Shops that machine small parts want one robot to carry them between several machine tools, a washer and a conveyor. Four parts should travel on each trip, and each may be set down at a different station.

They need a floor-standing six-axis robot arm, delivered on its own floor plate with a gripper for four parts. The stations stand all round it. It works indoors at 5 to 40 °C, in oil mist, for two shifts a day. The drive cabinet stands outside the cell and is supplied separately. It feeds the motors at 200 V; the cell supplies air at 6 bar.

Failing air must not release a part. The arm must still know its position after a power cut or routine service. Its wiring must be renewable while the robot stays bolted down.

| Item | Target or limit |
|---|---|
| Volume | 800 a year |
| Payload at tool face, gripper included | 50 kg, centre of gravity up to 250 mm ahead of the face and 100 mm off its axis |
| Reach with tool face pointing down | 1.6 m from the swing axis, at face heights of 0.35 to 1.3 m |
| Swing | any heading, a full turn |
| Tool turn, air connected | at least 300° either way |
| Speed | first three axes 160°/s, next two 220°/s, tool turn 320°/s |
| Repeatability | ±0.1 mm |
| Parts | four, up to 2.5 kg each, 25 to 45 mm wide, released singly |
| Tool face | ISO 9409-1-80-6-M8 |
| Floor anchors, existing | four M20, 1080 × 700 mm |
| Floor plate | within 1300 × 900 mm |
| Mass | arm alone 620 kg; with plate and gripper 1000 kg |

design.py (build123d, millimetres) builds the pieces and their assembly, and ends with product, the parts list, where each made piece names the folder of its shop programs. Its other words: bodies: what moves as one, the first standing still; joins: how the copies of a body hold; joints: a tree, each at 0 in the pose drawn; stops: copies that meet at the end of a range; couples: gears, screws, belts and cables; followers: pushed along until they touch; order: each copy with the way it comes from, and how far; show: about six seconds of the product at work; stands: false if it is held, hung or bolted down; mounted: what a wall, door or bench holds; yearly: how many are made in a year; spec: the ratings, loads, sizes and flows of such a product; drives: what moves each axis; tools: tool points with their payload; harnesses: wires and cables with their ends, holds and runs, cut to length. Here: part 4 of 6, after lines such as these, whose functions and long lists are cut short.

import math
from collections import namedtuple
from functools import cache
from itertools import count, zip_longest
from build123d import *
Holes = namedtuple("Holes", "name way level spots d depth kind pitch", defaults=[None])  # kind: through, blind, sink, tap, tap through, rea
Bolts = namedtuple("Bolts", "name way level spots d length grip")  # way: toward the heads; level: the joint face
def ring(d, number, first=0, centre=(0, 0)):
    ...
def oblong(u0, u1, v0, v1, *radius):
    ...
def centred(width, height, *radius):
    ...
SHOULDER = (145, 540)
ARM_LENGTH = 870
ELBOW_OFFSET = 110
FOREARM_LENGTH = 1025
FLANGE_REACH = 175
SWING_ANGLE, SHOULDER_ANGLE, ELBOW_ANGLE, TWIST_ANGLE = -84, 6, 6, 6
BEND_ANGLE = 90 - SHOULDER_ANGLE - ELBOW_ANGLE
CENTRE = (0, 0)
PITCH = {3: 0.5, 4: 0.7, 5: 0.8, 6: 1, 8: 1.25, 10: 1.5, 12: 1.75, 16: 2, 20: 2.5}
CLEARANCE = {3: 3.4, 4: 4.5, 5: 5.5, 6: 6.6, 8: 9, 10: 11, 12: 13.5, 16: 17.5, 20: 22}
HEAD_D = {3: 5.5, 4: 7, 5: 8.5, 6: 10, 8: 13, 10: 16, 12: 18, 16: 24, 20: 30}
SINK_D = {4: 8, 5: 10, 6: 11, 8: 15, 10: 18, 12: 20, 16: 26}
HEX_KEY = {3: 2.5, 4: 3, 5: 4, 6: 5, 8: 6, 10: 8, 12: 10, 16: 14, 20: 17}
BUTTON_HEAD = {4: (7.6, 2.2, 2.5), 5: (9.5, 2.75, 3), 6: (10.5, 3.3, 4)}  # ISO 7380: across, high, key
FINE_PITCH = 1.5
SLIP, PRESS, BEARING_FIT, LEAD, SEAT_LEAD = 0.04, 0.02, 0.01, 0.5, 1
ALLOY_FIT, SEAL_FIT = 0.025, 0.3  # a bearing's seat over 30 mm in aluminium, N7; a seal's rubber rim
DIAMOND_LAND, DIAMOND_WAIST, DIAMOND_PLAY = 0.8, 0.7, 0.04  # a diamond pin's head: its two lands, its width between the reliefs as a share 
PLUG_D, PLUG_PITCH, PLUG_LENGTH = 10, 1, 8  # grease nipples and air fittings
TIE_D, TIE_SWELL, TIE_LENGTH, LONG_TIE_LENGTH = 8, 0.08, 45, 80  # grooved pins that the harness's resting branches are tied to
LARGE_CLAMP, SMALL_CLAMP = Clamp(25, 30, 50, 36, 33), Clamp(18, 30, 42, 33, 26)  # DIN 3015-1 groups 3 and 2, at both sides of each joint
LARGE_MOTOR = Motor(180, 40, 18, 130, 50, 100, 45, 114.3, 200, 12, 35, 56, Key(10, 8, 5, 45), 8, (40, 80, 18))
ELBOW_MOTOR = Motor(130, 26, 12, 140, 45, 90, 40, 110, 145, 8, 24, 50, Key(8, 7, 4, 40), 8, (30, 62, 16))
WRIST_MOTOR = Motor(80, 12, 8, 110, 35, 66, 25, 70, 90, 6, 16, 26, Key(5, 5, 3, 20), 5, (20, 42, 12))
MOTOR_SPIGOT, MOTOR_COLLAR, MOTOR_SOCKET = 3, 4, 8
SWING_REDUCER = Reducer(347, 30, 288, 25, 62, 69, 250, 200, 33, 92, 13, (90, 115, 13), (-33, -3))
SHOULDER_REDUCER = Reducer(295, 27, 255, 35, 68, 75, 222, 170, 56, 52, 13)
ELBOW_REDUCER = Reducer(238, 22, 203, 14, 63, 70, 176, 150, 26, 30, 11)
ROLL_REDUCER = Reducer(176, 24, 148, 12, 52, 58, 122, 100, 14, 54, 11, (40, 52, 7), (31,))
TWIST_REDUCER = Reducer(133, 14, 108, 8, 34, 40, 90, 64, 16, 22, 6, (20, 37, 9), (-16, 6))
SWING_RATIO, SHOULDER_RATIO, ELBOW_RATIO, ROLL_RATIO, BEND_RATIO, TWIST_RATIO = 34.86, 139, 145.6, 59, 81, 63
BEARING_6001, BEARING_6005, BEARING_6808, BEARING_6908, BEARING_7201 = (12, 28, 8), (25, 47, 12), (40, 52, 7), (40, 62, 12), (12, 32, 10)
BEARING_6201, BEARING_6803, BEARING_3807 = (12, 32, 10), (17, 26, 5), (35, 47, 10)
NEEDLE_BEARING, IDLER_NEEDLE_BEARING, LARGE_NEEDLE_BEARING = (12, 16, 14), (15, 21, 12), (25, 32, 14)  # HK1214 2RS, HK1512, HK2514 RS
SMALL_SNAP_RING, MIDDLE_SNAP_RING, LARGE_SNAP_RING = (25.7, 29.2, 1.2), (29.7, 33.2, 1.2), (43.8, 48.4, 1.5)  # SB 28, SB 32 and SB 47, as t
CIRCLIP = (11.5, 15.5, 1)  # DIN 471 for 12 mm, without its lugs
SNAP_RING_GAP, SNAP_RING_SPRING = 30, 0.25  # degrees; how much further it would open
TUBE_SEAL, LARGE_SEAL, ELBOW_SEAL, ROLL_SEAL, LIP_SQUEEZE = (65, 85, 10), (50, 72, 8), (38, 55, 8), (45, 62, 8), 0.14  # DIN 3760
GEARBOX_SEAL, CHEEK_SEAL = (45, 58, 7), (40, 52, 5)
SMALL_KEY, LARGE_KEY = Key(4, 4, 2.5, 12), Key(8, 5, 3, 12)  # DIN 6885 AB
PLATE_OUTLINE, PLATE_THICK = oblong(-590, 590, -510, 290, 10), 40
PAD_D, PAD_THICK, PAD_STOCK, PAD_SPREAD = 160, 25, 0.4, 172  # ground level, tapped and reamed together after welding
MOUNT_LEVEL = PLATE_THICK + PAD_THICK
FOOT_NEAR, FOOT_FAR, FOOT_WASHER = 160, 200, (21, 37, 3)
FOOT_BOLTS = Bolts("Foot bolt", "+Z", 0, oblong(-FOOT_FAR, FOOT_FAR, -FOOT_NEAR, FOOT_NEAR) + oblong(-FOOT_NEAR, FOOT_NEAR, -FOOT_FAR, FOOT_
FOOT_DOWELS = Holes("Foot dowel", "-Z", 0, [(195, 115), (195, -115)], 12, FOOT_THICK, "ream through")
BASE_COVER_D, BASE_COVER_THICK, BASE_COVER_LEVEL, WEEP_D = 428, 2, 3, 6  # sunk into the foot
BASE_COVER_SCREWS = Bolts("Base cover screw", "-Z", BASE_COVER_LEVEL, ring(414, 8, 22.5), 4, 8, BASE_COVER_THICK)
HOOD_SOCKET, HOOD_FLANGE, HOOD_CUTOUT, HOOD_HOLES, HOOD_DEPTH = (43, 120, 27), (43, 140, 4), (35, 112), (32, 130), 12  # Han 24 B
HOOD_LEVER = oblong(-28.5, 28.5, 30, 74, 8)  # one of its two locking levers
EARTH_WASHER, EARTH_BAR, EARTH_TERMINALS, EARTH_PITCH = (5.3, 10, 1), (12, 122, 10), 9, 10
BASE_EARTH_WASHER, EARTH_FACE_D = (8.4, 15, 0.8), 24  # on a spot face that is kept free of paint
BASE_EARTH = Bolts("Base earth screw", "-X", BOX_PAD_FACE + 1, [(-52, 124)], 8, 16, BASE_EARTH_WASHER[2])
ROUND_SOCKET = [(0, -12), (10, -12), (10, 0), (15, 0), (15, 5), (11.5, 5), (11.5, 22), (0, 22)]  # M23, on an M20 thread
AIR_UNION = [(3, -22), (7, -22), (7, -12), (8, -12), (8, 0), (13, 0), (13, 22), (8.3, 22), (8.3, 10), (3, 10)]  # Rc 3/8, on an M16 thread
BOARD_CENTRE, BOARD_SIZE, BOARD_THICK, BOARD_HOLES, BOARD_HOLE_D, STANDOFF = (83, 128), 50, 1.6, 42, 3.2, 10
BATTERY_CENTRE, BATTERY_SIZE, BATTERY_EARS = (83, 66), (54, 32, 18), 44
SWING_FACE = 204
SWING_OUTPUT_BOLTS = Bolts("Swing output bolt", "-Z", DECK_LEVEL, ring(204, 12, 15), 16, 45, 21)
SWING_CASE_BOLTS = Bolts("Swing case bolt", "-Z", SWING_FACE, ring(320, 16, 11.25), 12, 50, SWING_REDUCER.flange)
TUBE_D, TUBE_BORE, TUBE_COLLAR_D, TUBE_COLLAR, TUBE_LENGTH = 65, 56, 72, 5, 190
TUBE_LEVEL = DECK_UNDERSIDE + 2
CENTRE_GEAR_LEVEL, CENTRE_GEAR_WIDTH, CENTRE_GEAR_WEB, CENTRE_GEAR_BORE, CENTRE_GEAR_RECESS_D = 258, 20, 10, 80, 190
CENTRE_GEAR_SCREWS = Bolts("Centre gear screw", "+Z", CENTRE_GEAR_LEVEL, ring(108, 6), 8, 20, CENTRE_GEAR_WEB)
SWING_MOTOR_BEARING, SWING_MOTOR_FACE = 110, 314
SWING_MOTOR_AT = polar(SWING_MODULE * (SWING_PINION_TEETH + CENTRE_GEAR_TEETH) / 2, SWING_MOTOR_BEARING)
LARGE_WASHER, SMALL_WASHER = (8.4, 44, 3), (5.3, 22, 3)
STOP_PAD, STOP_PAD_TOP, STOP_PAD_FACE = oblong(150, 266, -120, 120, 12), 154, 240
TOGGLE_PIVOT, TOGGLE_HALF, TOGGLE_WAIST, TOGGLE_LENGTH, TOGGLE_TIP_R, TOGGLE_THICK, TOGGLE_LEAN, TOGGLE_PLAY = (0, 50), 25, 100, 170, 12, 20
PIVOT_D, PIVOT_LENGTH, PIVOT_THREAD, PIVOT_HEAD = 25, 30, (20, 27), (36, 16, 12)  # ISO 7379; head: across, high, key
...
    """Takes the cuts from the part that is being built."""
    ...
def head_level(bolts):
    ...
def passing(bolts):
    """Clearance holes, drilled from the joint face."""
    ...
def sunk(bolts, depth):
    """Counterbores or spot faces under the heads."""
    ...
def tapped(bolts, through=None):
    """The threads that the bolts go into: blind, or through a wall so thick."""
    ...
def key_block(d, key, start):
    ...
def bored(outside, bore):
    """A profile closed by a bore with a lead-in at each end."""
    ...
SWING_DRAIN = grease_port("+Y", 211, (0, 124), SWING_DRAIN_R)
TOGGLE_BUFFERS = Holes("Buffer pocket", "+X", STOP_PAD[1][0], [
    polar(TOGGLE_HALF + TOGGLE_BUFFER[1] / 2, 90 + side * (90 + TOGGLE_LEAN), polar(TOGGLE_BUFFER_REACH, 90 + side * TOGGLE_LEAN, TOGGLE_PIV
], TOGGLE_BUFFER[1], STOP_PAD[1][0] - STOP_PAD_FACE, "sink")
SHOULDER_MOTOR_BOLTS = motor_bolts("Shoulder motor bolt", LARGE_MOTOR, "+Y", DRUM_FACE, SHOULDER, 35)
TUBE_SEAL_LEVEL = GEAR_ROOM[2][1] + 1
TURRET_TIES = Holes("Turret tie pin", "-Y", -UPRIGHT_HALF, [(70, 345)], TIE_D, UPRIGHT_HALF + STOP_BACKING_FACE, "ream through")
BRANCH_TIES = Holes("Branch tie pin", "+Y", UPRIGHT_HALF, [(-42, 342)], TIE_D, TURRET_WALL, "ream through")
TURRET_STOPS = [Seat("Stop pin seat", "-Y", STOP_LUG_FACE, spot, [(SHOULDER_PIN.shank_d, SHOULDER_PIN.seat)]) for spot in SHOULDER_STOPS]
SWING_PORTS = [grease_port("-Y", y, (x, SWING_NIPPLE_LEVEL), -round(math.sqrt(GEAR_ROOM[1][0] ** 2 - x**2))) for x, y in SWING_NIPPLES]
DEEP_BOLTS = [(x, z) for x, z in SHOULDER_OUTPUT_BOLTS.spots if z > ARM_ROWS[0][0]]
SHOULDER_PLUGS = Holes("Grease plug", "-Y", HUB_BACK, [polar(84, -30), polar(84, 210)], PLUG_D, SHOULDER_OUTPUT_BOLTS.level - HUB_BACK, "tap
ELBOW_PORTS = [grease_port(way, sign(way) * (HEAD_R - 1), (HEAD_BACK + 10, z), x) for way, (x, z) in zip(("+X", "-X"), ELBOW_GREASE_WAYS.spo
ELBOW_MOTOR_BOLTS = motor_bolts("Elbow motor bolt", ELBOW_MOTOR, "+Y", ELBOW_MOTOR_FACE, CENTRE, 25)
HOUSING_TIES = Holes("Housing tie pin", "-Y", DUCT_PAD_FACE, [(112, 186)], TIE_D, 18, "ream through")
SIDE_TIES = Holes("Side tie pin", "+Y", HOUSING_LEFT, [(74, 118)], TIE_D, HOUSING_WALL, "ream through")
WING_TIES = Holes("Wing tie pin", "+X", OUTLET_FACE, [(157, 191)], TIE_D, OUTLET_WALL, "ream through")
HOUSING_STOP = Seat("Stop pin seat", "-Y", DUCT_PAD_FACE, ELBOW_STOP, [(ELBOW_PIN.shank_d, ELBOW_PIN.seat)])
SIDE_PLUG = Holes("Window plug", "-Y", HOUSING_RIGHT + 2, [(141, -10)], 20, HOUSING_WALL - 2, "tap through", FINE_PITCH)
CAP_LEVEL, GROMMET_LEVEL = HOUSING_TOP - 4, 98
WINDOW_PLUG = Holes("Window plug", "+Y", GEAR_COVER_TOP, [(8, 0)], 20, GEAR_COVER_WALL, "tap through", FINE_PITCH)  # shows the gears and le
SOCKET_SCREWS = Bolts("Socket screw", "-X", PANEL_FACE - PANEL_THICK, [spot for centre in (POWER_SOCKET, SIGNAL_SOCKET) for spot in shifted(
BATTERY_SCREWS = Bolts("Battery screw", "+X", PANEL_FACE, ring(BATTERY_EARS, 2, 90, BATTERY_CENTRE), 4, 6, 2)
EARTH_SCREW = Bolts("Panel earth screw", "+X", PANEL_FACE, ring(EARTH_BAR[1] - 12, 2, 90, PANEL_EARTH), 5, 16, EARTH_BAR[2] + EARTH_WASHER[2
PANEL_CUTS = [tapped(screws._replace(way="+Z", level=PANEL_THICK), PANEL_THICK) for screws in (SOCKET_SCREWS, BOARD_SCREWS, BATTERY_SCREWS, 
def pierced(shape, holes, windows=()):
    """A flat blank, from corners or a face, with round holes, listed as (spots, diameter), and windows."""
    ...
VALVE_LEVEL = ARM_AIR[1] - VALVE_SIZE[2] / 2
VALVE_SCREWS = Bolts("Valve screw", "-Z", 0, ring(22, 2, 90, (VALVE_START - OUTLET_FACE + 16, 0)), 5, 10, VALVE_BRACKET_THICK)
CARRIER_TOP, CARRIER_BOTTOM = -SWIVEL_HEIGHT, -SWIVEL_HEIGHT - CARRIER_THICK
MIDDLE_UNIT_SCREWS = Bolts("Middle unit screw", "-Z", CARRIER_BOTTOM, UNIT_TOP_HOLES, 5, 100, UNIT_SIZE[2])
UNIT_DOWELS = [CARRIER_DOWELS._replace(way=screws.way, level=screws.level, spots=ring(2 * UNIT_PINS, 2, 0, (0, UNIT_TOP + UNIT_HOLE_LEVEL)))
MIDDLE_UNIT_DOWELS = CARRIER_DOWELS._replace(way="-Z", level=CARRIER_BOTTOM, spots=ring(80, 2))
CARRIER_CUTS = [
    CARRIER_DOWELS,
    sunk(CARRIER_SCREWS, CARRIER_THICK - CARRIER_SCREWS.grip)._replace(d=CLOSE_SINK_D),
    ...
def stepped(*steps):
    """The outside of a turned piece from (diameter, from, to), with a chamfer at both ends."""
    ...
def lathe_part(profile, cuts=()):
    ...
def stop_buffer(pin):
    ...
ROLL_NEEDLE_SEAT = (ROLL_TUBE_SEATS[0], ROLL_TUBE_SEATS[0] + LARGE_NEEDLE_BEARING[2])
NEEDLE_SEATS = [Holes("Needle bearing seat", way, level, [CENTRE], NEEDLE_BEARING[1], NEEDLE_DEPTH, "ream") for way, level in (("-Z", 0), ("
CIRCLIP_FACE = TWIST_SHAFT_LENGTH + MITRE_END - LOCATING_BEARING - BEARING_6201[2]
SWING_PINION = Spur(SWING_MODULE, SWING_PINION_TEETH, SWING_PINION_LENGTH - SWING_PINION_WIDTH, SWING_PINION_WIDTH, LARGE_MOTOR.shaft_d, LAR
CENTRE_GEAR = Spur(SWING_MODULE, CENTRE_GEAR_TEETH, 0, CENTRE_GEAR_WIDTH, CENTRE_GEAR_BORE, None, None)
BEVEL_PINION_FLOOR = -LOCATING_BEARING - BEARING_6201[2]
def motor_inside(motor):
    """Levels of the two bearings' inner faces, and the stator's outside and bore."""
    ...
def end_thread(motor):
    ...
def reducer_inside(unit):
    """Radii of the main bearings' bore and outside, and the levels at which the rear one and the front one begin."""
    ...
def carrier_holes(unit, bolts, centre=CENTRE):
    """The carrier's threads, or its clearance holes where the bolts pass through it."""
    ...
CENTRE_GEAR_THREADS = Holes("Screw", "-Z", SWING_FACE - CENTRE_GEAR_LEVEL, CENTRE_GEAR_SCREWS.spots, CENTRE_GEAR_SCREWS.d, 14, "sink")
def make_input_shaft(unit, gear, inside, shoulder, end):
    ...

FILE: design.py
def make_twist_reducer_input():
    shoulder, end = TWIST_INPUT_SEAT
    groove = end - CIRCLIP[2] - 0.1
    with BuildPart() as shaft:
        add(make_input_shaft(TWIST_REDUCER, TWIST_BEVEL, TWIST_REDUCER.front - 10.1, shoulder, end))
        add(key_block(TWIST_BEVEL.bore, TWIST_BEVEL.key, end))
        add([rod(CIRCLIP[0], groove, end), rod(SHAFT_D - SLIP, end - TWIST_INPUT_TIP, groove)])
    return shaft.part


# ======== Standard parts

def hexagon(across, start, end):
    return slab(outline(ring(across / math.cos(math.pi / 6), 6), "Z", start), "+Z", end - start)


@cache
def make_cap_screw(d, length):
    r, head = d / 2, HEAD_D[d] / 2
    with BuildPart() as screw:
        revolve(outline([(0, -length), (r - LEAD, -length), (r, LEAD - length), (r, 0), (head, 0), (head, 0.9 * d), (head - 0.1 * d, d), (0, d)], "Y"), Axis.Z)
        add(hexagon(HEX_KEY[d], 0.45 * d, d), mode=Mode.SUBTRACT)
    return screw.part


def make_button_screw(d, length):
    across, high, key = BUTTON_HEAD[d]
    with BuildPart() as screw:
        revolve(closed([[(0, -length)], [(d / 2, -length)], [(d / 2, 0)], [(across / 2, 0)], [(across / 2, 0.15 * high), (0.38 * across, 0.65 * high), (0.2 * across, high)], [(0, high)]], "Y", 0), Axis.Z)
        add(hexagon(key, 0.4 * high, high), mode=Mode.SUBTRACT)
    return screw.part


def make_washer(size):
    return lathe_part(oblong(size[0] / 2, size[1] / 2, 0, size[2]))


def make_snap_ring(size):
    with BuildPart() as clip:
        revolve(outline(oblong(size[0] / 2, size[1] / 2 + SNAP_RING_SPRING, 0, size[2]), "Y"), Axis.Z, 360 - SNAP_RING_GAP)
    return clip.part


def make_pin(d, length):
    return lathe_part([(0, 0), *stepped((d, 0, length)), (0, length)])


def make_diamond_pin(holes):
    """A round shank, and a head that is relieved toward both ends of x, so that it locates along y only."""
    r, shank, end = holes.d / 2, holes.depth, 2 * holes.depth
    relief = [(DIAMOND_LAND / 2, -r), (r + 1, -r), (r + 1, r), (DIAMOND_LAND / 2, r), (DIAMOND_WAIST * r, 0)]
    with BuildPart() as pin:
        revolve(outline([(0, 0), *stepped((holes.d, 0, shank), (holes.d - DIAMOND_PLAY, shank, end)), (0, end)], "Y"), Axis.Z)
        cutter = slab(outline(relief, "Z", shank), "+Z", shank)
        with PolarLocations(0, 2):
            add(cutter, mode=Mode.SUBTRACT)
    return pin.part


def make_key(key):
    r = key.width / 2
    with BuildPart() as block:
        extrude(closed([[(-r, 0)], [(r, 0)], [(r, key.length - r), (0, key.length), (-r, key.length - r)]], "X", 0), key.height, dir=(1, 0, 0))
    return block.part


def make_inner_ring(size):
    bore, outside, width = size
    return lathe_part(oblong(bore / 2, (bore + 0.32 * (outside - bore)) / 2, 0, width))


def make_outer_ring(size):
    """The outer ring with its balls and set-back seals."""
    bore, outside, width = size
    r0, r1, r2 = (bore + 0.32 * (outside - bore)) / 2 + SLIP, (outside - 0.25 * (outside - bore)) / 2, outside / 2
    return lathe_part([(r0, 0.3), (r1, 0.3), (r1, 0), (r2, 0, 0.3), (r2, width, 0.3), (r1, width), (r1, width - 0.3), (r0, width - 0.3)])


def make_needle_bearing(size):
    return make_washer((size[0] + 2 * SLIP, size[1] + 2 * PRESS, size[2]))


def make_circlip():
    with BuildPart() as clip:
        revolve(outline(oblong(CIRCLIP[0] / 2, CIRCLIP[1] / 2, 0, CIRCLIP[2]), "Y"), Axis.Z, 360 - SNAP_RING_GAP)
    return clip.part


def make_lip_seal(size, rim=SEAL_FIT):
    r0, r1, width = (size[0] - LIP_SQUEEZE * (size[1] - size[0])) / 2, (size[1] + rim) / 2, size[2]
    wall = (r1 - r0) / 4
    return lathe_part([(r1, 0), (r1, width), (r0 + wall, width), (r0, 0.3 * width), (r0 + wall, 0.1 * width), (r0 + 2 * wall, 0.7 * width), (r1 - wall, 0.7 * width), (r1 - wall, 0)])


def make_end_cap():
    # a steel cup whose rubber skin of 0.8 is squeezed by a fifth, drawn as one
    r = (END_CAP_D + SEAL_FIT) / 2
    return lathe_part([(0, END_CAP_THICK - 2), (r - 2, END_CAP_THICK - 2), (r - 2, 0), (r, 0), (r, END_CAP_THICK, 1), (0, END_CAP_THICK)])


def make_cap_plug(d):
    return lathe_part([(0, 1), (d / 2 - 2, 1), (d / 2 - 2, -6), (d / 2 + 0.3, -6, 1), (d / 2 + 0.3, 0), (d / 2 + 5, 0), (d / 2 + 5, 5, 2), (0, 6)])


def make_grease_nipple():
    with BuildPart() as nipple:
        add([rod(PLUG_D, -PLUG_LENGTH + 2, 0), hexagon(11, 0, 4)])
        revolve(outline([(0, 4), (3.2, 4), (2.4, 7), (3.3, 9, 2), (2, 11), (0, 11)], "Y"), Axis.Z)
    return nipple.part


def make_window_plug():
    with BuildPart() as plug:
        add([rod(WINDOW_PLUG.d, -GEAR_COVER_WALL, 0), rod(WINDOW_PLUG.d + 5, 0, 3)])
        add(hexagon(10, -2, 3), mode=Mode.SUBTRACT)
    return plug.part


def make_eyebolt():
    d, length, inside, outside = EYEBOLT
    with BuildPart() as eyebolt:
        revolve(outline([(0, -length), (d / 2, -length), (d / 2, 0), (inside / 2, 0), (inside / 2, 5), (inside / 4, 13), (0, 13)], "Y"), Axis.Z)
        with Locations(Plane.XZ.shift_origin((0, 0, outside / 2 + 1))):
            Torus((inside + outside) / 4, (outside - inside) / 4)
    return eyebolt.part


def make_grommet(wall, axis):
    r = GROMMET_HOLE / 2
    bores = [Holes("Cable", "+Z", 3, [(offset, 0)], d, wall + 6, "through") for offset, d in zip(GROMMET_OFFSETS.values(), (POWER_BORES[axis], SIGNAL_BORE))]
    return lathe_part([(0, 3), (0, -wall - 3), (r, -wall - 3), (r + 1, -wall), (r, -wall), (r, 0), (r + 4, 0), (r + 4, 3, 2)], bores)


def make_screw_plug(d):
    with BuildPart() as plug:
        add(rod(d, -PLUG_LENGTH, 0))
        add(hexagon(d / 2, -4, 0), mode=Mode.SUBTRACT)
    return plug.part


def make_toggle_pivot():
    (d, length), (across, high, key), shoulder = PIVOT_THREAD, PIVOT_HEAD, PIVOT_LENGTH
    with BuildPart() as screw:
        revolve(outline([(0, -length), *stepped((d, -length, 0), (PIVOT_D, 0, shoulder), (across, shoulder, shoulder + high)), (0, shoulder + high)], "Y"), Axis.Z)
        add(hexagon(key, shoulder + high / 2, shoulder + high), mode=Mode.SUBTRACT)
    return screw.part


def make_earth_bar():
    terminals = [(0, EARTH_PITCH * (k - (EARTH_TERMINALS - 1) / 2)) for k in range(EARTH_TERMINALS)]
    with BuildPart() as bar:
        extrude(pierced(centred(*EARTH_BAR[:2]), [(ring(math.dist(*EARTH_SCREW.spots), 2, 90), CLEARANCE[EARTH_SCREW.d])]), EARTH_BAR[2])
        machine([Holes("Terminal", "+Z", EARTH_BAR[2], terminals, 5.3, EARTH_BAR[2] - 1, "sink")])
    return bar.part


def make_hood_socket():
    with BuildPart() as socket:
        extrude(pierced(centred(*HOOD_FLANGE[:2], 4), [(centred(*HOOD_HOLES), CLEARANCE[SOCKET_SCREWS.d])]), HOOD_FLANGE[2])
        extrude(outline(centred(*HOOD_SOCKET[:2], 5)), HOOD_SOCKET[2])
        lever = outline(HOOD_LEVER, "Z", HOOD_SOCKET[2]) - outline(centred(HOOD_FLANGE[0] - 1, HOOD_FLANGE[1], 3), "Z", HOOD_SOCKET[2])
        with PolarLocations(0, 2):
            add(slab(lever, "-Z", 10))
        extrude(outline(centred(HOOD_CUTOUT[0] - 1, HOOD_CUTOUT[1] - 1, 2)), -HOOD_DEPTH)
        extrude(outline(centred(*HOOD_CUTOUT, 2), "Z", HOOD_SOCKET[2]), -HOOD_SOCKET[2] / 2, mode=Mode.SUBTRACT)
    return socket.part


def make_round_socket():
    return lathe_part(ROUND_SOCKET)


def make_round_plug():
    return lathe_part([(0, 22), (11.5, 22), (11.5, 8), (14, 8), (14, 26), (13, 26), (13, 62), (8, 70), (8, 78), (0, 78)])


def make_air_union():
    return lathe_part(AIR_UNION)


def make_standoff():
    with BuildPart() as standoff:
        add([hexagon(5.5, 0, STANDOFF), rod(3, -4, 0)])
        add(rod(3, 3, STANDOFF), mode=Mode.SUBTRACT)
    return standoff.part


def make_lock_nut(d):
    with BuildPart() as nut:
        add(hexagon(d + 5, 0, 5))
        add(rod(d, 0, 5), mode=Mode.SUBTRACT)
    return nut.part


FILTER_START, FILTER_END, PIPE_THREAD = AIR_UNION[-1][1] + 2, VALVE_START - OUTLET_FACE, 2 * AIR_UNION[-2][0]
VALVE_OUTLET = FILTER_END + VALVE_SIZE[0] - 11


def make_air_filter():
    r = PIPE_THREAD / 2
    return lathe_part([(3, FILTER_START), (r, FILTER_START), (r, 22), (14, 22), (14, FILTER_END - 8, 4), (r, FILTER_END - 8), (r, FILTER_END + 8), (3, FILTER_END + 8)])


VALVE_THREADS = Holes("Screw", "-Z", 0, VALVE_SCREWS.spots, VALVE_SCREWS.d, 10, "sink")

def make_valve():
    # drawn as one open valve, without spools and exhausts
    length, width, height = VALVE_SIZE
    with BuildPart() as valve:
        add(slab(outline(oblong(FILTER_END, FILTER_END + length, -width / 2, width / 2, 3)), "+Z", height, edge=2))
        add([rod(HOSE_CLAMP.bore + 4, -10, 0, "Z", (VALVE_OUTLET, 0)), rod(10, 0, width / 2 + 6, "Y", (VALVE_OUTLET, height / 2))])
        add([rod(PIPE_THREAD, FILTER_END, FILTER_END + 10, "X", (0, height / 2)), rod(6, FILTER_END, VALVE_OUTLET, "X", (0, height / 2)), rod(8, -10, height / 2 + 5, "Z", (VALVE_OUTLET, 0))], mode=Mode.SUBTRACT)
        machine([VALVE_THREADS])
    return valve.part


CLAMP_THREADS = Holes("Nut plate", "+Z", SMALL_CLAMP.height, ring(SMALL_CLAMP.spread, 2, 90), DUCT_CLAMP_SCREWS.d, 7, "sink")


def make_clamp(clamp, hole):
    # two halves and a steel plate, drawn as one
    with BuildPart() as block:
        extrude(pierced(centred(clamp.width, clamp.length, 4), [(ring(clamp.spread, 2, 90), hole)]), clamp.height)
        add(rod(clamp.bore, -clamp.width, clamp.width, "X", (0, clamp.height / 2)), mode=Mode.SUBTRACT)
    return block.part


SWIVEL_THREADS = Holes("Screw", "-Z", CARRIER_TOP, CARRIER_SCREWS.spots, CARRIER_SCREWS.d, SWIVEL_COLLAR - 0.5, "sink")


def make_rotary_union_hub():
    # its ball bearings and seals are not drawn
    way_r, outlet_level, collar, lip = SWIVEL_HUB_D / 2 - 4, SWIVEL_OUTLET_LEVEL, CARRIER_TOP + SWIVEL_COLLAR, SWIVEL_RING[1] + 0.1
    outside = stepped((SWIVEL_D, CARRIER_TOP, collar), (SWIVEL_HUB_D - 2 * SLIP, collar, lip), (SWIVEL_HUB_D + 6, lip, 0), (FLANGE_BORE - SLIP, 0, SWIVEL_SPIGOT))
    with BuildPart() as hub:
        revolve(outline([(0, CARRIER_TOP), *outside, (0, SWIVEL_SPIGOT)], "Y"), Axis.Z)
        for (_, level), angle in zip(SWIVEL_INLETS, SWIVEL_OUTLETS):
            add(rod(9, way_r, SWIVEL_PORT_FACE, "X", (0, outlet_level)).rotate(Axis.Z, angle))
            for passage in (rod(AIR_WAY_D, way_r, SWIVEL_HUB_D / 2, "X", (0, level)), rod(AIR_WAY_D + 1, outlet_level - 2, level + 2, "Z", (way_r, 0)), rod(AIR_WAY_D, way_r, SWIVEL_PORT_FACE, "X", (0, outlet_level))):
                add(passage.rotate(Axis.Z, angle), mode=Mode.SUBTRACT)
        pins = [FLANGE_PINS[0]._replace(way="+Z", depth=11, kind="sink"), CARRIER_DOWELS._replace(way="-Z", depth=9, kind="sink")]
        machine([sunk(ADAPTER_SCREWS, SWIVEL_HEIGHT - ADAPTER_SCREWS.grip), passing(ADAPTER_SCREWS), SWIVEL_THREADS, *pins])
    return hub.part


def make_rotary_union_ring():
    with BuildPart() as part:
        revolve(outline(bored(stepped((SWIVEL_D, *SWIVEL_RING)), SWIVEL_HUB_D), "Y"), Axis.Z)
        add(slab(outline(oblong(-20, 20, SWIVEL_RING[0] + 1, SWIVEL_RING[1] - 1, 3), "X", SWIVEL_PORT_FACE), "-X", 15))
        add(rod(TORQUE_PIN_D, SWIVEL_D / 2 - 5, TORQUE_PIN_END, "X", (0, SWIVEL_LEVEL)).rotate(Axis.Z, -SWIVEL_INLET_ANGLE))
        for y, level in SWIVEL_INLETS:
            add(rod(SWIVEL_HUB_D + 2 * AIR_WAY_D, level - 1.5, level + 1.5), mode=Mode.SUBTRACT)
            add(rod(AIR_WAY_D, 0, SWIVEL_PORT_FACE, "X", (y, level)), mode=Mode.SUBTRACT)
    return part.part


def make_battery():
    width, height, thick = BATTERY_SIZE
    with BuildPart() as battery:
        extrude(pierced(centred(12, BATTERY_EARS + 10, 4), [(ring(BATTERY_EARS, 2, 90), CLEARANCE[BATTERY_SCREWS.d])]), BATTERY_SCREWS.grip)
        add(slab(outline(centred(width, height, 5)), "+Z", thick, edge=4))
    return battery.part


# ======== Bought jaw units: the top is z = 0 and the jaws run along x
# Piston, spring and the racks' teeth are not drawn

THROTTLE_THREAD = Holes("Throttle", "+X", UNIT_SIZE[0] / 2, [(0, -38)], PLUG_D, 10, "sink", PLUG_PITCH)


def make_jaw_cylinder():
    length, width, height = UNIT_SIZE
    with BuildPart() as cylinder:
        extrude(outline(centred(length, width, 6)), -height)
        chamfer(cylinder.edges().group_by(Axis.Z)[0], 1.5)
        chamfer(cylinder.edges().group_by(Axis.Z)[-1], 1.5)
        for side in (-UNIT_HOLES, UNIT_HOLES):
            add([rod(CLEARANCE[6], -length, length, "X", (side, UNIT_HOLE_LEVEL)), rod(CLEARANCE[6], -width, width, "Y", (side, UNIT_HOLE_LEVEL))], mode=Mode.SUBTRACT)
        add(turned(oblong(1.5, 4.5, width / 2, UNIT_PORT[1]), "Y", UNIT_PORT[::2]))
        pins = [CARRIER_DOWELS._replace(way=way, level=level, spots=ring(2 * UNIT_PINS, 2, 0, (0, UNIT_HOLE_LEVEL))) for way, level in (("+X", length / 2), ("-X", -length / 2), ("+Y", width / 2))]
        machine([passing(MIDDLE_UNIT_SCREWS._replace(level=0)), THROTTLE_THREAD, MIDDLE_UNIT_DOWELS._replace(way="+Z", level=0), *pins])
    return cylinder.part


def make_throttle():
    return lathe_part([(0, 2 - PLUG_LENGTH), (PLUG_D / 2, 2 - PLUG_LENGTH), (PLUG_D / 2, 0), (11, 0), (11, 8), (18, 8), (18, 36, 3), (0, 36)])


JAW_LEVEL = -UNIT_SIZE[2] - GUIDE_SIZE[2] + 6
RACK_LEVEL = JAW_LEVEL + JAW_SIZE[2]


def make_jaw_guide():
    length, width, height = JAW_SIZE
    with BuildPart() as guide:
        extrude(outline(centred(*GUIDE_SIZE[:2], 3), "Z", -UNIT_SIZE[2]), -GUIDE_SIZE[2])
        for side in (-1, 1):
            with Locations((side * (JAW_SPREAD - JAW_STROKE / 2), 0, JAW_LEVEL + height / 2)):
                Box(length + JAW_STROKE, width + 0.1, height + 0.1, mode=Mode.SUBTRACT)
                Box(length + JAW_STROKE, width - 11.9, height, align=(Align.CENTER, Align.CENTER, Align.MAX), mode=Mode.SUBTRACT)
        add(slab(outline(centred(2 * JAW_SPREAD + length, JAW_PINION_D + 2 * JAW_RACK[1] + 0.2), "Z", RACK_LEVEL), "+Z", JAW_RACK[2] + 0.1), mode=Mode.SUBTRACT)
        add(rod(JAW_PINION_D / 2, RACK_LEVEL - 5, -UNIT_SIZE[2]), mode=Mode.SUBTRACT)
    return guide.part


def make_jaw_pinion():
    with BuildPart() as pinion:
        add([rod(JAW_PINION_D - 0.1, RACK_LEVEL + SLIP, RACK_LEVEL + JAW_RACK[2]), rod(JAW_PINION_D / 2 - SLIP, RACK_LEVEL - 4, RACK_LEVEL + JAW_RACK[2] + 4)])
    return pinion.part


FINGER_SCREWS = Bolts("Finger screw", "-Y", FINGER_THICK / 2, FINGER_HOLES, 6, 20, FINGER_THICK)
JAW_THREADS = tapped(FINGER_SCREWS, (JAW_SIZE[1] - FINGER_THICK) / 2)


def make_jaw():
    length, width, height = JAW_SIZE
    half, neck, under, tang, end = width / 2, width / 2 - 6, JAW_LEVEL - 6.5, FINGER_THICK / 2, FINGER_HOLES[1][1] - 10
    section = [(-half, JAW_LEVEL + height), (-half, JAW_LEVEL), (-neck, JAW_LEVEL), (-neck, FINGER[0][1]), (tang, FINGER[0][1]), (tang, end), (half, end), (half, under), (neck, under), (neck, JAW_LEVEL), (half, JAW_LEVEL), (half, JAW_LEVEL + height)]
    with BuildPart() as jaw:
        extrude(outline(section, "X"), length / 2, both=True)
        add(slab(outline(oblong(length / 2 - JAW_RACK[0], length / 2, JAW_PINION_D / 2, JAW_PINION_D / 2 + JAW_RACK[1]), "Z", RACK_LEVEL), "+Z", JAW_RACK[2]))
        machine([JAW_THREADS, FINGER_DOWEL])
    return jaw.part



TURRET = Pos(0, 0, MOUNT_LEVEL)
BASE = TURRET * Rot(0, 0, -SWING_ANGLE)
ARM = TURRET * Pos(SHOULDER[0], 0, SHOULDER[1]) * Rot(0, SHOULDER_ANGLE, 0)
HOUSING = ARM * Pos(0, 0, ARM_LENGTH) * Rot(0, ELBOW_ANGLE, 0)
DUCT = HOUSING * Rot(0, -ELBOW_DUCT_ANGLE, 0)
SHELF = HOUSING * Pos(OUTLET_FACE, ARM_AIR[0], VALVE_LEVEL)
FOREARM = HOUSING * Pos(0, 0, ELBOW_OFFSET)
BRACKET = FOREARM * Pos(ACCESSORY_PADS[1], 0, ACCESSORY_LEVEL)
HEAD = FOREARM * Pos(FOREARM_LENGTH, 0, 0)
WRIST = HEAD * Rot(0, BEND_ANGLE, 0)
TOOL = WRIST * Pos(FLANGE_REACH, 0, 0) * Rot(0, -90, 0) * Rot(0, 0, -TWIST_ANGLE)


# ======== Parts list: what each piece is, and the body and place of each of its copies

PIECES, PLACES, BODIES, JOINS, SCREW_SIZES = {}, {}, {"base": []}, [], {}
BLUE, BLACK = "#0f62c4 paint", "#17191c paint"
PAINTED_OVER = [SHOULDER_CASE_BOLTS, SHOULDER_OUTPUT_BOLTS, ELBOW_CASE_BOLTS, ROLL_CASE_BOLTS, BEND_CASE_BOLTS, CAP_SCREWS, ELBOW_DUCT_SCREWS]
STOP_STEEL = "structural steel S355"  # bends far before it breaks
GEAR_STEEL, SHAFT_STEEL, CAST_ALLOY, BAR_ALLOY = "case-hardening steel 16MnCr5", "alloy steel 42CrMo4", "aluminium A356", "aluminium 6061-T6"


def enter(name, entry, body, places):
    """Lists copies of a piece, and gives their names."""
    PIECES[name], known = entry, PLACES.setdefault(name, [])
    names = [f"{name}-{len(known) + k + 1}" for k in range(len(places))]
    known += places
    BODIES.setdefault(body, []).extend(names)
    return names


def made(name, material, finish, body, *places):
    return enter(name, {"folder": name.lower().replace(" ", "_"), "material": material, "finish": finish}, body, places)


def bought(name, what, body, *places, **words):
    return enter(name, {"bought": what, **words}, body, places)


def screws(bolts, body, frame, standard="ISO4762"):
    SCREW_SIZES[bolts.name] = standard, bolts.d, bolts.length
    return bought(bolts.name, f"{standard} M{bolts.d}x{bolts.length}", body, *[frame * on(bolts.way, head_level(bolts), spot) for spot in bolts.spots], finish=BLUE if bolts in PAINTED_OVER else "blackened steel")


def mouths(holes, frame, sunk_by=0):
    return [frame * on(holes.way, holes.level, spot) * Pos(0, 0, -sunk_by) for spot in holes.spots]


def female(*groups):
    return [{"male": False, "d": holes.d, "pitch": holes.pitch or PITCH[holes.d], "from": point(holes.way, holes.level, *spot), "to": point(holes.way, holes.level - sign(holes.way) * holes.depth, *spot)} for holes in groups for spot in holes.spots]


def thread(male, d, pitch, start, end):
    return {"male": male, "d": d, "pitch": pitch, "from": [0, 0, start], "to": [0, 0, end]}


def join(copies, other, how="press"):
    JOINS.extend([copy, other, how] for copy in copies)
    return copies


def tie_pins(holes, body, frame, casting, length=TIE_LENGTH):
    name = "Tie pin" if length == TIE_LENGTH else "Long tie pin"
    return join(bought(name, f"grooved pin ISO 8740 {TIE_D}x{length}", body, *mouths(holes, frame, length), finish="steel", material="steel"), casting)


def dowels(name, holes, body, frame, piece):
    """The step that presses dowels half their length into a piece."""
    return put(join(bought(name, f"ISO2338 {holes.d}x{2 * holes.depth}", body, *mouths(holes, frame, holes.depth)), piece), frame, holes.way, 3 * holes.depth)


def diamond_pins(name, holes, body, frame, piece, centre=CENTRE):
    """The step that presses in diamond pins. Their reliefs face the spigot or dowel that centres the joint, so that their distance from it may stray."""
    places = [frame * on(holes.way, holes.level, (u, v), math.degrees(math.atan2(v - centre[1], u - centre[0]))) * Pos(0, 0, -holes.depth) for u, v in holes.spots]
    pins = bought(name, f"hardened diamond locating pin {holes.d}x{2 * holes.depth}, without collar", body, *places, finish="steel", material="steel")
    return put(join(pins, piece), frame, holes.way, 3 * holes.depth)


def locating_pins(name, holes, body, frame, piece):
    """The steps that press a dowel into the first of two holes and a diamond pin into the second."""
    first, second = (holes._replace(spots=[spot]) for spot in holes.spots)
    return [dowels(f"{name} dowel", first, body, frame, piece), diamond_pins(f"{name} diamond pin", second, body, frame, piece, *first.spots)]


def nipples(holes, body, frame):
    """Each grease room has two ports at least: one is opened while the other is filled."""
    return bought("Grease nipple", "grease nipple DIN 71412 M10", body, *mouths(holes, frame), finish="zinc steel", material="steel", grams=7, threads=[thread(True, PLUG_D, PLUG_PITCH, 0, 2 - PLUG_LENGTH)])


def drain_plug(holes, body, frame):
    plug = bought("Drain plug", "screw plug DIN 906 M10x1", body, *mouths(holes, frame), finish="zinc steel", material="steel", threads=[thread(True, PLUG_D, PLUG_PITCH, 0, -PLUG_LENGTH)])
    return put(plug, frame, holes.way, 20)


def window_plug(holes, body, frame):
    plug = bought("Window plug", "short blanking plug M20x1.5 with seal", body, *mouths(holes, frame), finish="zinc steel", material="steel", grams=20, threads=[thread(True, holes.d, FINE_PITCH, 0, -GEAR_COVER_WALL)])
    return put(plug, frame, holes.way, 20)


def buffers(name, size, body, holders, places):
    """Sleeves that are bonded over pins or into pockets."""
    sleeves = bought(name, "polyurethane sleeve {}x{}x{}, 92 Shore A".format(*size), body, *places, finish=BLUE, material="polyurethane rubber")
    return [join([sleeve], holder, "glue")[0] for sleeve, holder in zip(sleeves, holders)]


def stop_pins(pin, seats, body, frame, casting):
    """The steps that press stop pins into their seats and put a buffer over each. Both are renewed after a crash."""
    places = [frame * on(seat.way, seat.level, seat.centre) for seat in seats]
    pins = join(made(pin.name, STOP_STEEL, BLUE, body, *[place * Pos(0, 0, -pin.seat) for place in places]), casting)
    sleeves = buffers(pin.name.replace("pin", "buffer"), stop_buffer(pin), body, pins, [place * Pos(0, 0, (STOP_REACH - BUFFER_LENGTH) / 2) for place in places])
    return [put(pins, frame, "-Y", 70), put(sleeves, frame, "-Y")]


def harness_clamps(clamp, body, *places):
    name, plate = ("Large harness clamp", "cover") if clamp is LARGE_CLAMP else ("Small harness clamp", "nut")
    what = f"rubber-lined clamp DIN 3015-1 for {clamp.bore} mm, with {plate} plate"
    return bought(name, what, body, *places, finish="black plastic", material="PP", grams=70, threads=female(CLAMP_THREADS) * (clamp is SMALL_CLAMP))


def earthing(screw, body, frame):
    """The steps that fit earth screws on toothed washers."""
    name = "Base earth washer" if screw is BASE_EARTH else "Earth washer"
    thick = (BASE_EARTH_WASHER if screw is BASE_EARTH else EARTH_WASHER)[2]
    washers = bought(name, f"toothed washer DIN 6798 M{screw.d}", body, *mouths(screw, frame, thick - screw.grip), finish="zinc steel", material="steel")
    return [put(washers, frame, screw.way, 100), put(screws(screw, body, frame), frame, screw.way, 100)]


def grommet(name, body, place, wall):
    what = f"two-hole sealing grommet with strain relief, for a {GROMMET_HOLE} mm hole"
    return put(join(bought(name, what, body, place, finish="black rubber", material="rubber NBR"), wall), place, "+Z", 30)  # its lip also catches behind the wall


def snap_ring(bore, size, body, place):
    name = {SMALL_SNAP_RING: "Small snap ring", MIDDLE_SNAP_RING: "Middle snap ring", LARGE_SNAP_RING: "Large snap ring"}[size]
    return bought(name, f"retaining clip for bores, snap ring SB {bore}", body, place, finish="blackened steel", material="spring steel", flexible=True)


def circlip(body, place):
    return bought("Circlip", f"retaining clip for shafts, circlip DIN 471 {SHAFT_D}x{CIRCLIP[2]}", body, place, finish="blackened steel", material="spring steel", flexible=True)


def end_washer(size, body, place):
    name = {LARGE_WASHER: "Large end washer", SMALL_WASHER: "Small end washer", CROSS_WASHER: "Cross shaft washer"}[size]
    return bought(name, "shaft end washer {}x{}x{}".format(*size), body, place, finish="steel", material="steel")


def shim(size, body, place):
    name = {SHIM: "Shim", LARGE_SHIM: "Large shim", BEARING_SPACER: "Bearing spacer"}[size]
    return bought(name, "ground shim ring {:.0f}x{}x{}".format(*size), body, place, finish="steel", material="steel")


def lip_seal(name, size, body, place, casting, rubber="NBR"):
    """The seals that run at a motor's speed are of fluororubber."""
    return join(bought(name, "shaft seal DIN 3760 {}x{}x{}".format(*size), body, place, finish="black rubber", material=f"rubber {rubber}", grams=20), casting)


def cap_plug(d, body, place, casting):
    name = "Small cap plug" if d == HOUSING_CAPS[0][1] else "Large cap plug"
    return join(bought(name, f"cap plug for a {d} mm hole", body, place, finish=BLUE, material="rubber NBR"), casting)


def ball_bearing(number, size, place, inner_body, shaft, outer_body, housing, seat="press"):
    """All are sealed on both sides; the deep-groove ones have C3 clearance. Without a housing, the outer ring slides in its seat."""
    kind = {BEARING_7201: "matched angular-contact", BEARING_3807: "double-row angular-contact"}.get(size, "deep-groove")
    what = f"BEARING {number}" if size in (BEARING_6001, BEARING_6005, BEARING_6201, BEARING_6803) else "{} ball bearing {} 2RS, {}x{}x{}".format(kind, number, *size)
    inner = bought(f"Bearing {number} inner ring", what, inner_body, place, finish="steel", material="steel")
    outer = bought(f"Bearing {number} outer ring", what, outer_body, place, finish="steel", material="steel")
    return join(inner, shaft) + (join(outer, housing, seat) if housing else outer)  # in aluminium a pressed ring also takes retaining compound, to hold when warm


NEEDLE_NAMES = {NEEDLE_BEARING: ("Needle bearing", "HK1214 2RS"), IDLER_NEEDLE_BEARING: ("Idler needle bearing", "HK1512"), LARGE_NEEDLE_BEARING: ("Large needle bearing", "HK2514 RS")}


def needle_bearings(size, body, housing, *places):
    name, number = NEEDLE_NAMES[size]
    return join(bought(name, f"drawn cup needle bearing {number}", body, *places, finish="steel", material="steel"), housing)


def keys(key, d, length, body, frame, shaft, one_end=False):
    """The keyseats are open at the shaft's ends, so retaining compound keeps the keys in."""
    name = "Small key" if key is SMALL_KEY else "Large key"
    places = [frame * Pos(d / 2 - key.sunk, 0, z) * Rot(angle, 0, 0) for z, angle in ((0, 0), (length, 180)) if z or not one_end]
    return join(bought(name, f"parallel key DIN 6885 AB {key.width}x{key.height}x{key.length}", body, *places, finish="steel", material="steel"), shaft, "glue")


MOTOR_RATINGS = {  # name, what it is, grams
    LARGE_MOTOR: ("Large motor", "AC robot servomotor 200 V 4.4 kW 28.4 N m 40 A, fast winding of 43 V per 1000 rpm, to 4500 rpm, with shaft seal, 24 V brake and absolute encoder", 23000),
    ELBOW_MOTOR: ("Elbow motor", "AC servomotor 200 V 3 kW 9.8 N m 18 A, to 5000 rpm, with shaft seal, 24 V brake and absolute encoder", 13000),
    WRIST_MOTOR: ("Wrist motor", "AC servomotor 200 V 1 kW 3.18 N m 5.7 A, to 5000 rpm, with shaft seal, 24 V brake and absolute encoder", 4600),
}
MOTORS = {}


def servomotor(axis, motor, body, place, shaft_place=None):
    """A motor's parts. Its sockets look along the place's x, and its key along the shaft place's."""
    name, what, grams = MOTOR_RATINGS[motor]
    front, back, _, _ = motor_inside(motor)
    parts = bought(f"{name} stator", what, body, place, finish="copper", material="steel", grams=0.36 * grams)
    parts += bought(f"{name} rotor", what, f"{axis} rotor", shaft_place or place, finish="steel", material="steel", grams=0.24 * grams, threads=female(end_thread(motor)))
    parts += bought(f"{name} brake", what, body, place, finish=BLACK, material="steel", grams=0.18 * grams)
    parts += bought(f"{name} encoder", what, body, place, finish="black plastic", material="aluminium", grams=0.03 * grams)
    parts += bought(f"{name} frame", what, body, place, finish=BLACK, material="aluminium", grams=0.16 * grams)
    parts += bought(f"{name} bearing", what, body, place * Pos(0, 0, front), place * Pos(0, 0, back - motor.bearing[2]), finish="steel", material="steel", grams=0.015 * grams)
    MOTORS[axis] = motor, place, parts
    return parts


def reducer(axis, unit, what, grams, case_body, carrier_body, place, holes, carrier_place=None):
    """A reducer's parts but for its input."""
    bore, outside, rear, front = reducer_inside(unit)
    bearing_grams = round(math.pi * (outside**2 - bore**2) * unit.race * 0.007)
    parts = bought(f"{axis} reducer case", what, case_body, place, finish=BLUE, material="steel", grams=0.33 * grams)
    parts += bought(f"{axis} reducer carrier", what, carrier_body, carrier_place or place, finish="steel", material="steel", grams=0.67 * grams - 2 * bearing_grams, threads=female(*[cut for cut in holes if cut.name == "Bolt"]))
    parts += bought(f"{axis} main bearing", what, case_body, place * Pos(0, 0, rear), place * Pos(0, 0, front), finish="chrome", material="steel", grams=bearing_grams)
    if unit.input_bearing:
        parts += bought(f"{axis} input bearing", what, carrier_body, *[place * Pos(0, 0, level) for level in unit.input_levels], finish="chrome", material="steel")
    parts += bought(f"{axis} output seal", what, case_body, place * Pos(0, 0, front + unit.race + 1), finish="black rubber", material="rubber NBR", grams=unit.carrier_d / 5)
    return parts + bought(f"{axis} O ring", what, case_body, place * Pos(0, 0, -4.5), finish="black rubber", material="rubber NBR", grams=3)


def meshing(bearing, gear, pinion):
    """The angle of a pinion's tooth, where the pinion stands at that bearing from a gear with a tooth at 0."""
    return bearing + 180 + 180 / pinion.teeth + bearing * gear.teeth / pinion.teeth


def put(copies, frame=None, way=None, travel=60):
    """A step of the order: the copies come from that way of the frame."""
    return {"put": copies, "from": direction(frame, WAYS[way]), "travel": travel} if frame else {"put": copies}


def fasten(bolts, body, frame, standard="ISO4762"):
    return put(screws(bolts, body, frame, standard), frame, bolts.way, bolts.length + 3)


def led(copies, frame, *moves):
    """A step whose way in has several moves, listed from the place outward."""
    return {"put": copies, "path": [direction(frame, move) for move in moves]}


def sideways(copies, bolts, frame):
    """Steps that bring copies in from the side, one by one, and then down onto the bolts' places."""
    return [led([copy], frame, Vector(WAYS[bolts.way]) * (bolts.length + 3), point(bolts.way, 0, *spot).normalized() * 300) for copy, spot in zip(copies, bolts.spots)]


def aside(name, steps, frame, way, travel):
    """A sub-assembly, and the step that puts it in."""
    return [{"group": name, "steps": steps}, put([f"@{name}"], frame, way, travel)]


def at(frame, *spot):
    return list((frame * Pos(*spot)).position)


def direction(frame, way):
    return [round(v, 6) for v in Vector(at(frame, *way)) - frame.position]


def pinion_drive(axis, motor, gear, washer, body, place, shaft_place, screw_length):
    """The steps that key and screw a pinion to its motor."""
    end, rotor = MOTOR_COLLAR + gear.start + gear.width, f"{axis} rotor"
    return [
        put(servomotor(axis, motor, body, place, shaft_place)),
        put(made(f"{axis.title()} pinion", GEAR_STEEL, "steel", rotor, shaft_place * Pos(0, 0, MOTOR_COLLAR)), place, "+Z", motor.shaft + 5),
        put(end_washer(washer, rotor, shaft_place * Pos(0, 0, end)), place, "+Z", 10),
        fasten(Bolts(f"{axis.title()} pinion screw", "+Z", end, [CENTRE], motor.end_screw, screw_length, washer[2]), rotor, shaft_place),
    ]


def input_drive(axis, motor, profile, what, grams, body, place):
    """The steps that key and screw a reducer's input gear to its motor."""
    rotor = f"{axis} rotor"
    return [
        put(servomotor(axis, motor, body, place)),
        put(bought(f"{axis.title()} reducer input", what, rotor, place, finish="steel", material="steel", grams=grams), place, "+Z", motor.shaft + 5),
        fasten(Bolts("Input gear screw", "+Z", motor.shaft, [CENTRE], motor.end_screw, 25, profile[6][1] - motor.shaft), rotor, place),
    ]


def bevel(name, body, frame, way, angle=0):
    """A bevel gear with its apex at the frame's origin, which it faces that way."""
    return made(name, GEAR_STEEL, "steel", body, frame * on(way, 0, CENTRE, angle))


# ---- Base and swing joint
SWING_UNIT = f"hollow cycloidal reducer, size 200C, {SWING_RATIO}:1, 1960 N m, with its input in two ball bearings"
SWING_CARRIER_HOLES = carrier_holes(SWING_REDUCER, SWING_OUTPUT_BOLTS)
swing_place, swing_motor_place = on("-Z", SWING_FACE), TURRET * on("-Z", SWING_MOTOR_FACE, SWING_MOTOR_AT, 180)
swing_gearing = [
    put(reducer("Swing", SWING_REDUCER, SWING_UNIT, 55600, "turret", "base", TURRET * swing_place, SWING_CARRIER_HOLES, BASE * swing_place)
        + bought("Swing reducer input", SWING_UNIT, "centre gear", TURRET * swing_place, finish="steel", material="steel", grams=2700, threads=female(CENTRE_GEAR_THREADS))),
    put(made("Centre gear", GEAR_STEEL, "steel", "centre gear", TURRET * Pos(0, 0, CENTRE_GEAR_LEVEL)), TURRET, "+Z", 20),
    fasten(CENTRE_GEAR_SCREWS, "centre gear", TURRET),
]
turret_steps = [
    put(made("Turret", "ductile iron", BLUE, "turret", TURRET)),
    put(lip_seal("Tube seal", TUBE_SEAL, "turret", TURRET * Pos(0, 0, TUBE_SEAL_LEVEL), "Turret-1"), TURRET, "-Z", 110),
    put(lip_seal("Shoulder input seal", LARGE_SEAL, "turret", TURRET * on("+Y", DRUM_FACE - 6 - LARGE_SEAL[2], SHOULDER), "Turret-1", "FKM"), TURRET, "+Y", 200),
    put(tie_pins(TURRET_TIES, "turret", TURRET, "Turret-1"), TURRET, "-Y"),
    put(tie_pins(BRANCH_TIES, "turret", TURRET, "Turret-1"), TURRET, "+Y"),
    *aside("swing gearing", swing_gearing, TURRET, "-Z", 100),
    fasten(SWING_CASE_BOLTS, "turret", TURRET),
]
tube_steps = [
    put(join(made("Cable tube", "steel C45", "steel", "base", BASE * Pos(0, 0, TUBE_LEVEL)), "Base-1")),
    *[put(join(bought("Edge bush", f"nylon end bush for a {TUBE_BORE} mm bore", "base", BASE * on(end, TUBE_LEVEL + level), finish="black plastic", material="nylon"), "Cable tube-1"), BASE, end, 20)
      for end, level in (("-Z", -TUBE_COLLAR), ("+Z", TUBE_LENGTH))],
]
toggle_place = BASE * on("+X", STOP_PAD_FACE, TOGGLE_PIVOT, TOGGLE_LEAN)
base_steps = [
    put(made("Base", "ductile iron", BLUE, "base", BASE)),
    drain_plug(SWING_DRAIN[0], "base", BASE),
    put(buffers("Toggle buffer", TOGGLE_BUFFER, "base", ["Base-1"] * 2, mouths(TOGGLE_BUFFERS, BASE, TOGGLE_BUFFERS.depth)), BASE, "+X", 30),
    put(made("Stop toggle", STOP_STEEL, "blackened steel", "stop toggle", toggle_place * Pos(0, 0, TOGGLE_PLAY / 2)), BASE, "+X", 30),
    put(bought("Toggle pivot", f"shoulder screw ISO 7379 {PIVOT_D}x{PIVOT_LENGTH}", "base", toggle_place * Pos(0, 0, -PIVOT_SEAT), finish="blackened steel", material="steel",
               threads=[thread(True, PIVOT_THREAD[0], PITCH[PIVOT_THREAD[0]], 0, -PIVOT_THREAD[1])]), BASE, "+X"),
    *aside("turret", turret_steps, BASE, "+Z", 100),
    fasten(SWING_OUTPUT_BOLTS, "base", BASE),
    *aside("cable tube", tube_steps, BASE, "-Z", 320),
    put(made("Base cover", "steel DC01", BLUE, "base", BASE * on("-Z", BASE_COVER_LEVEL)), BASE, "-Z", 20),
    fasten(BASE_COVER_SCREWS, "base", BASE, "ISO7380"),
]
FLOOR = BASE * Pos(0, 0, -MOUNT_LEVEL)

ORDER = [
    put(made("Floor plate", "mild steel S235", "#b9b7b0 paint", "base", FLOOR)),
    put(join(made("Floor pad", "mild steel S235", "#b9b7b0 paint", "base", *[FLOOR * Rot(0, 0, 90 * k) * Pos(PAD_SPREAD, PAD_SPREAD, PLATE_THICK) for k in (0, 3, 1, 2)]), "Floor plate-1", "weld"), BASE, "+Z"),
    put([join(bought("Foot dowel", "ISO2338 12x40", "base", place), f"Floor pad-{k + 1}")[0] for k, place in enumerate(mouths(FOOT_DOWELS, BASE, 20))], BASE, "+Z"),
    *aside("base", base_steps, BASE, "+Z", 60),
    *sideways(bought("Foot washer", "ISO7089 M20", "base", *[BASE * on("+Z", FOOT_BOLTS.grip, spot) for spot in FOOT_BOLTS.spots]), FOOT_BOLTS, BASE),
    *sideways(screws(FOOT_BOLTS._replace(grip=FOOT_BOLTS.grip + FOOT_WASHER[2]), "base", BASE), FOOT_BOLTS, BASE),
    *[put(nipples(plug, "turret", TURRET), TURRET, "-Y", 30) for plug, _ in SWING_PORTS],
]

# ---- Shoulder joint
SHOULDER_UNIT = f"cycloidal reducer, size 380N, {SHOULDER_RATIO}:1, 3724 N m"
SHOULDER_CARRIER_HOLES = carrier_holes(SHOULDER_REDUCER, SHOULDER_OUTPUT_BOLTS)
swing_shaft_place = TURRET * on("-Z", SWING_MOTOR_FACE, SWING_MOTOR_AT, meshing(SWING_MOTOR_BEARING, CENTRE_GEAR, SWING_PINION))
bung_level = head_level(SHOULDER_OUTPUT_BOLTS) - SHOULDER_OUTPUT_BOLTS.d
ORDER += [
    put(reducer("Shoulder", SHOULDER_REDUCER, SHOULDER_UNIT, 44000, "turret", "lower arm", TURRET * on("-Y", -DRUM_FACE, SHOULDER), SHOULDER_CARRIER_HOLES, ARM * on("-Y", -DRUM_FACE)), TURRET, "-Y", 260),
    fasten(SHOULDER_CASE_BOLTS, "turret", TURRET),
    *stop_pins(SHOULDER_PIN, TURRET_STOPS, "turret", TURRET, "Turret-1"),
    put(made("Lower arm", "ductile iron", BLUE, "lower arm", ARM), ARM, "-Y", 200),
    fasten(SHOULDER_OUTPUT_BOLTS, "lower arm", ARM),
    put(join(bought("Bung", f"rubber plug {SINK_D[SHOULDER_OUTPUT_BOLTS.d]}x{BUNG_LENGTH}", "lower arm", *[ARM * on("-Y", bung_level, spot) for spot in DEEP_BOLTS], finish=BLUE, material="rubber NBR"), "Lower arm-1"), ARM, "-Y", 70),
    *[put(nipples(plugs, "lower arm", ARM), ARM, plugs.way) for plugs in (SHOULDER_PLUGS, *[port[0] for port in ELBOW_PORTS])],
    *earthing(ARM_EARTH, "lower arm", ARM),
    put(made("Shoulder duct", CAST_ALLOY, BLUE, "turret", TURRET), TURRET, "-Y", 200),
    put(screws(DUCT_SCREWS, "turret", TURRET), TURRET, "+Y", 110),
    put(bought("Access plug", "screw plug DIN 906 M16x1.5", "turret", *mouths(ACCESS_HOLES, TURRET, 1), finish="zinc steel", material="steel", threads=[thread(True, ACCESS_HOLES.d, FINE_PITCH, 0, -PLUG_LENGTH)]), TURRET, "+Y", 20),
    *aside("shoulder drive", input_drive("shoulder", LARGE_MOTOR, SHOULDER_INPUT, SHOULDER_UNIT, 1000, "turret", TURRET * on("-Y", DRUM_FACE, SHOULDER, -90)), TURRET, "+Y", 300),
    fasten(SHOULDER_MOTOR_BOLTS, "turret", TURRET),
    grommet("Grommet", "turret", TURRET * on("+Y", UPRIGHT_HALF, TURRET_GROMMET, -90), "Turret-1"),
    put(bought("Eyebolt", "eyebolt DIN 580 M16", "turret", *[TURRET * on("+Z", level, spot, angle) for spot, level, angle in EYEBOLTS], finish=BLUE, material="steel", grams=280, threads=[thread(True, EYEBOLT[0], PITCH[EYEBOLT[0]], 0, -EYEBOLT[1])]), TURRET, "+Z"),
]

# ---- Elbow joint
ELBOW_UNIT = f"cycloidal reducer, size 160N, {ELBOW_RATIO}:1, 1600 N m"
ELBOW_CARRIER_HOLES = carrier_holes(ELBOW_REDUCER, ELBOW_OUTPUT_BOLTS, ELBOW_AT)
cap_place = ARM * on("-Y", HEAD_RIM, ELBOW_AT)
housing_steps = [
    put(made("Elbow housing", CAST_ALLOY, BLUE, "elbow housing", HOUSING)),
    put(lip_seal("Elbow input seal", ELBOW_SEAL, "elbow housing", HOUSING * on("+Y", ELBOW_MOTOR_FACE - 6 - ELBOW_SEAL[2]), "Elbow housing-1", "FKM"), HOUSING, "+Y", 200),
    *[put(tie_pins(holes, "elbow housing", HOUSING, "Elbow housing-1", LONG_TIE_LENGTH), HOUSING, holes.way, 90) for holes in (HOUSING_TIES, SIDE_TIES, WING_TIES)],
    put(reducer("Elbow", ELBOW_REDUCER, ELBOW_UNIT, 22100, "elbow housing", "lower arm", HOUSING * on("-Y", ELBOW_FACE), ELBOW_CARRIER_HOLES, ARM * on("-Y", ELBOW_FACE, ELBOW_AT)), HOUSING, "-Y"),
    fasten(ELBOW_CASE_BOLTS, "elbow housing", HOUSING),
    window_plug(SIDE_PLUG, "elbow housing", HOUSING),
    *stop_pins(ELBOW_PIN, [HOUSING_STOP], "elbow housing", HOUSING, "Elbow housing-1"),
    put(lip_seal("Roll input seal", ROLL_SEAL, "elbow housing", HOUSING * on("-X", ROLL_WALL[1], ROLL_AXIS), "Elbow housing-1"), HOUSING, "+X"),
    put(lip_seal("Gearbox seal", GEARBOX_SEAL, "elbow housing", HOUSING * on("+X", GEARBOX_SEAL_LEVEL, ROLL_AXIS), "Elbow housing-1"), HOUSING, "-X", 150),
]
ORDER += [
    *aside("elbow housing", housing_steps, HOUSING, "+Y", 100),
    fasten(ELBOW_OUTPUT_BOLTS, "lower arm", ARM),
    put(made("Elbow cap", CAST_ALLOY, BLUE, "lower arm", cap_place), ARM, "-Y", 30),
    fasten(CAP_SCREWS, "lower arm", cap_place),
    put(made("Elbow duct", CAST_ALLOY, BLUE, "elbow housing", DUCT), DUCT, "-Y", 200),
    fasten(ELBOW_DUCT_SCREWS, "elbow housing", DUCT),
    *aside("elbow drive", input_drive("elbow", ELBOW_MOTOR, ELBOW_INPUT, ELBOW_UNIT, 900, "elbow housing", HOUSING * on("-Y", ELBOW_MOTOR_FACE)), HOUSING, "+Y", 400),
    fasten(ELBOW_MOTOR_BOLTS, "elbow housing", HOUSING),
    grommet("Elbow grommet", "elbow housing", HOUSING * on("+Y", GROMMET_LEVEL, HOUSING_GROMMET, 180), "Elbow housing-1"),
]

# ---- Roll joint and the concentric shafts
ROLL_UNIT = f"hollow cycloidal reducer, size 170, {ROLL_RATIO}:1, 420 N m, with roller main bearings for a tilting moment of 2000 N m, and its input in a ball bearing"
ROLL_CARRIER_HOLES = carrier_holes(ROLL_REDUCER, ROLL_OUTPUT_BOLTS)
roll_place = FOREARM * on("+X", NOSE_FACE)
roll_tube_place, bend_tube_place, twist_shaft_place = (FOREARM * on("+X", start) for start in SHAFT_STARTS.values())
roll_keys = keys(LARGE_KEY, ROLL_TUBE_D, ROLL_TUBE_LENGTH, "roll tube", roll_tube_place, "Roll tube-1")
roll_tube_steps = [
    put(made("Roll tube", SHAFT_STEEL, "steel", "roll tube", roll_tube_place)),
    put(needle_bearings(LARGE_NEEDLE_BEARING, "roll tube", "Roll tube-1", roll_tube_place * Pos(0, 0, ROLL_NEEDLE_SEAT[0])), FOREARM, "-X"),
    put(roll_keys[1:], FOREARM, "+Y", 10),
    put(join(bought("Roll reducer input", ROLL_UNIT, "roll tube", roll_place, finish="steel", material="steel", grams=500), "Roll tube-1"), FOREARM, "+X", 40),  # it comes loose with the reducer
]
root_place = FOREARM * on("+X", ROOT_START)
root_steps = [put(made("Forearm root", BAR_ALLOY, BLUE, "forearm", root_place)), put(needle_bearings(LARGE_NEEDLE_BEARING, "forearm", "Forearm root-1", root_place), FOREARM, "-X", 30)]
roll_gearing = [
    put(reducer("Roll", ROLL_REDUCER, ROLL_UNIT, 8000, "elbow housing", "forearm", roll_place, ROLL_CARRIER_HOLES)),
    *aside("roll tube", roll_tube_steps, FOREARM, "-X", 60),
]
locating_place = HEAD * on("+X", -LOCATING_BEARING)
twist_shaft_steps = [
    put(made("Twist shaft", "hardened shaft steel", "steel", "twist shaft", twist_shaft_place)),
    put(circlip("twist shaft", twist_shaft_place * on("-Z", CIRCLIP_FACE)), FOREARM, "+X", 30),
    put(ball_bearing(6201, BEARING_6201, HEAD * on("+X", BEVEL_PINION_FLOOR), "twist shaft", "Twist shaft-1", "bend tube", "Bend bevel pinion-1"), FOREARM, "+X", 30),
]
bend_tube_steps = [
    put(made("Bend tube", "hardened shaft steel", "steel", "bend tube", bend_tube_place)),
    *[put(needle_bearings(NEEDLE_BEARING, "bend tube", "Bend tube-1", *mouths(seat, bend_tube_place, seat.depth)), bend_tube_place, seat.way, seat.depth + 10) for seat in NEEDLE_SEATS],
    *[put(ball_bearing(6005, BEARING_6005, HEAD * on("+X", -BEND_TUBE_BEARINGS - k * BEARING_6005[2]), "bend tube", "Bend tube-1", "forearm", "Forearm-1"), FOREARM, "+X") for k in (2, 1)],
]
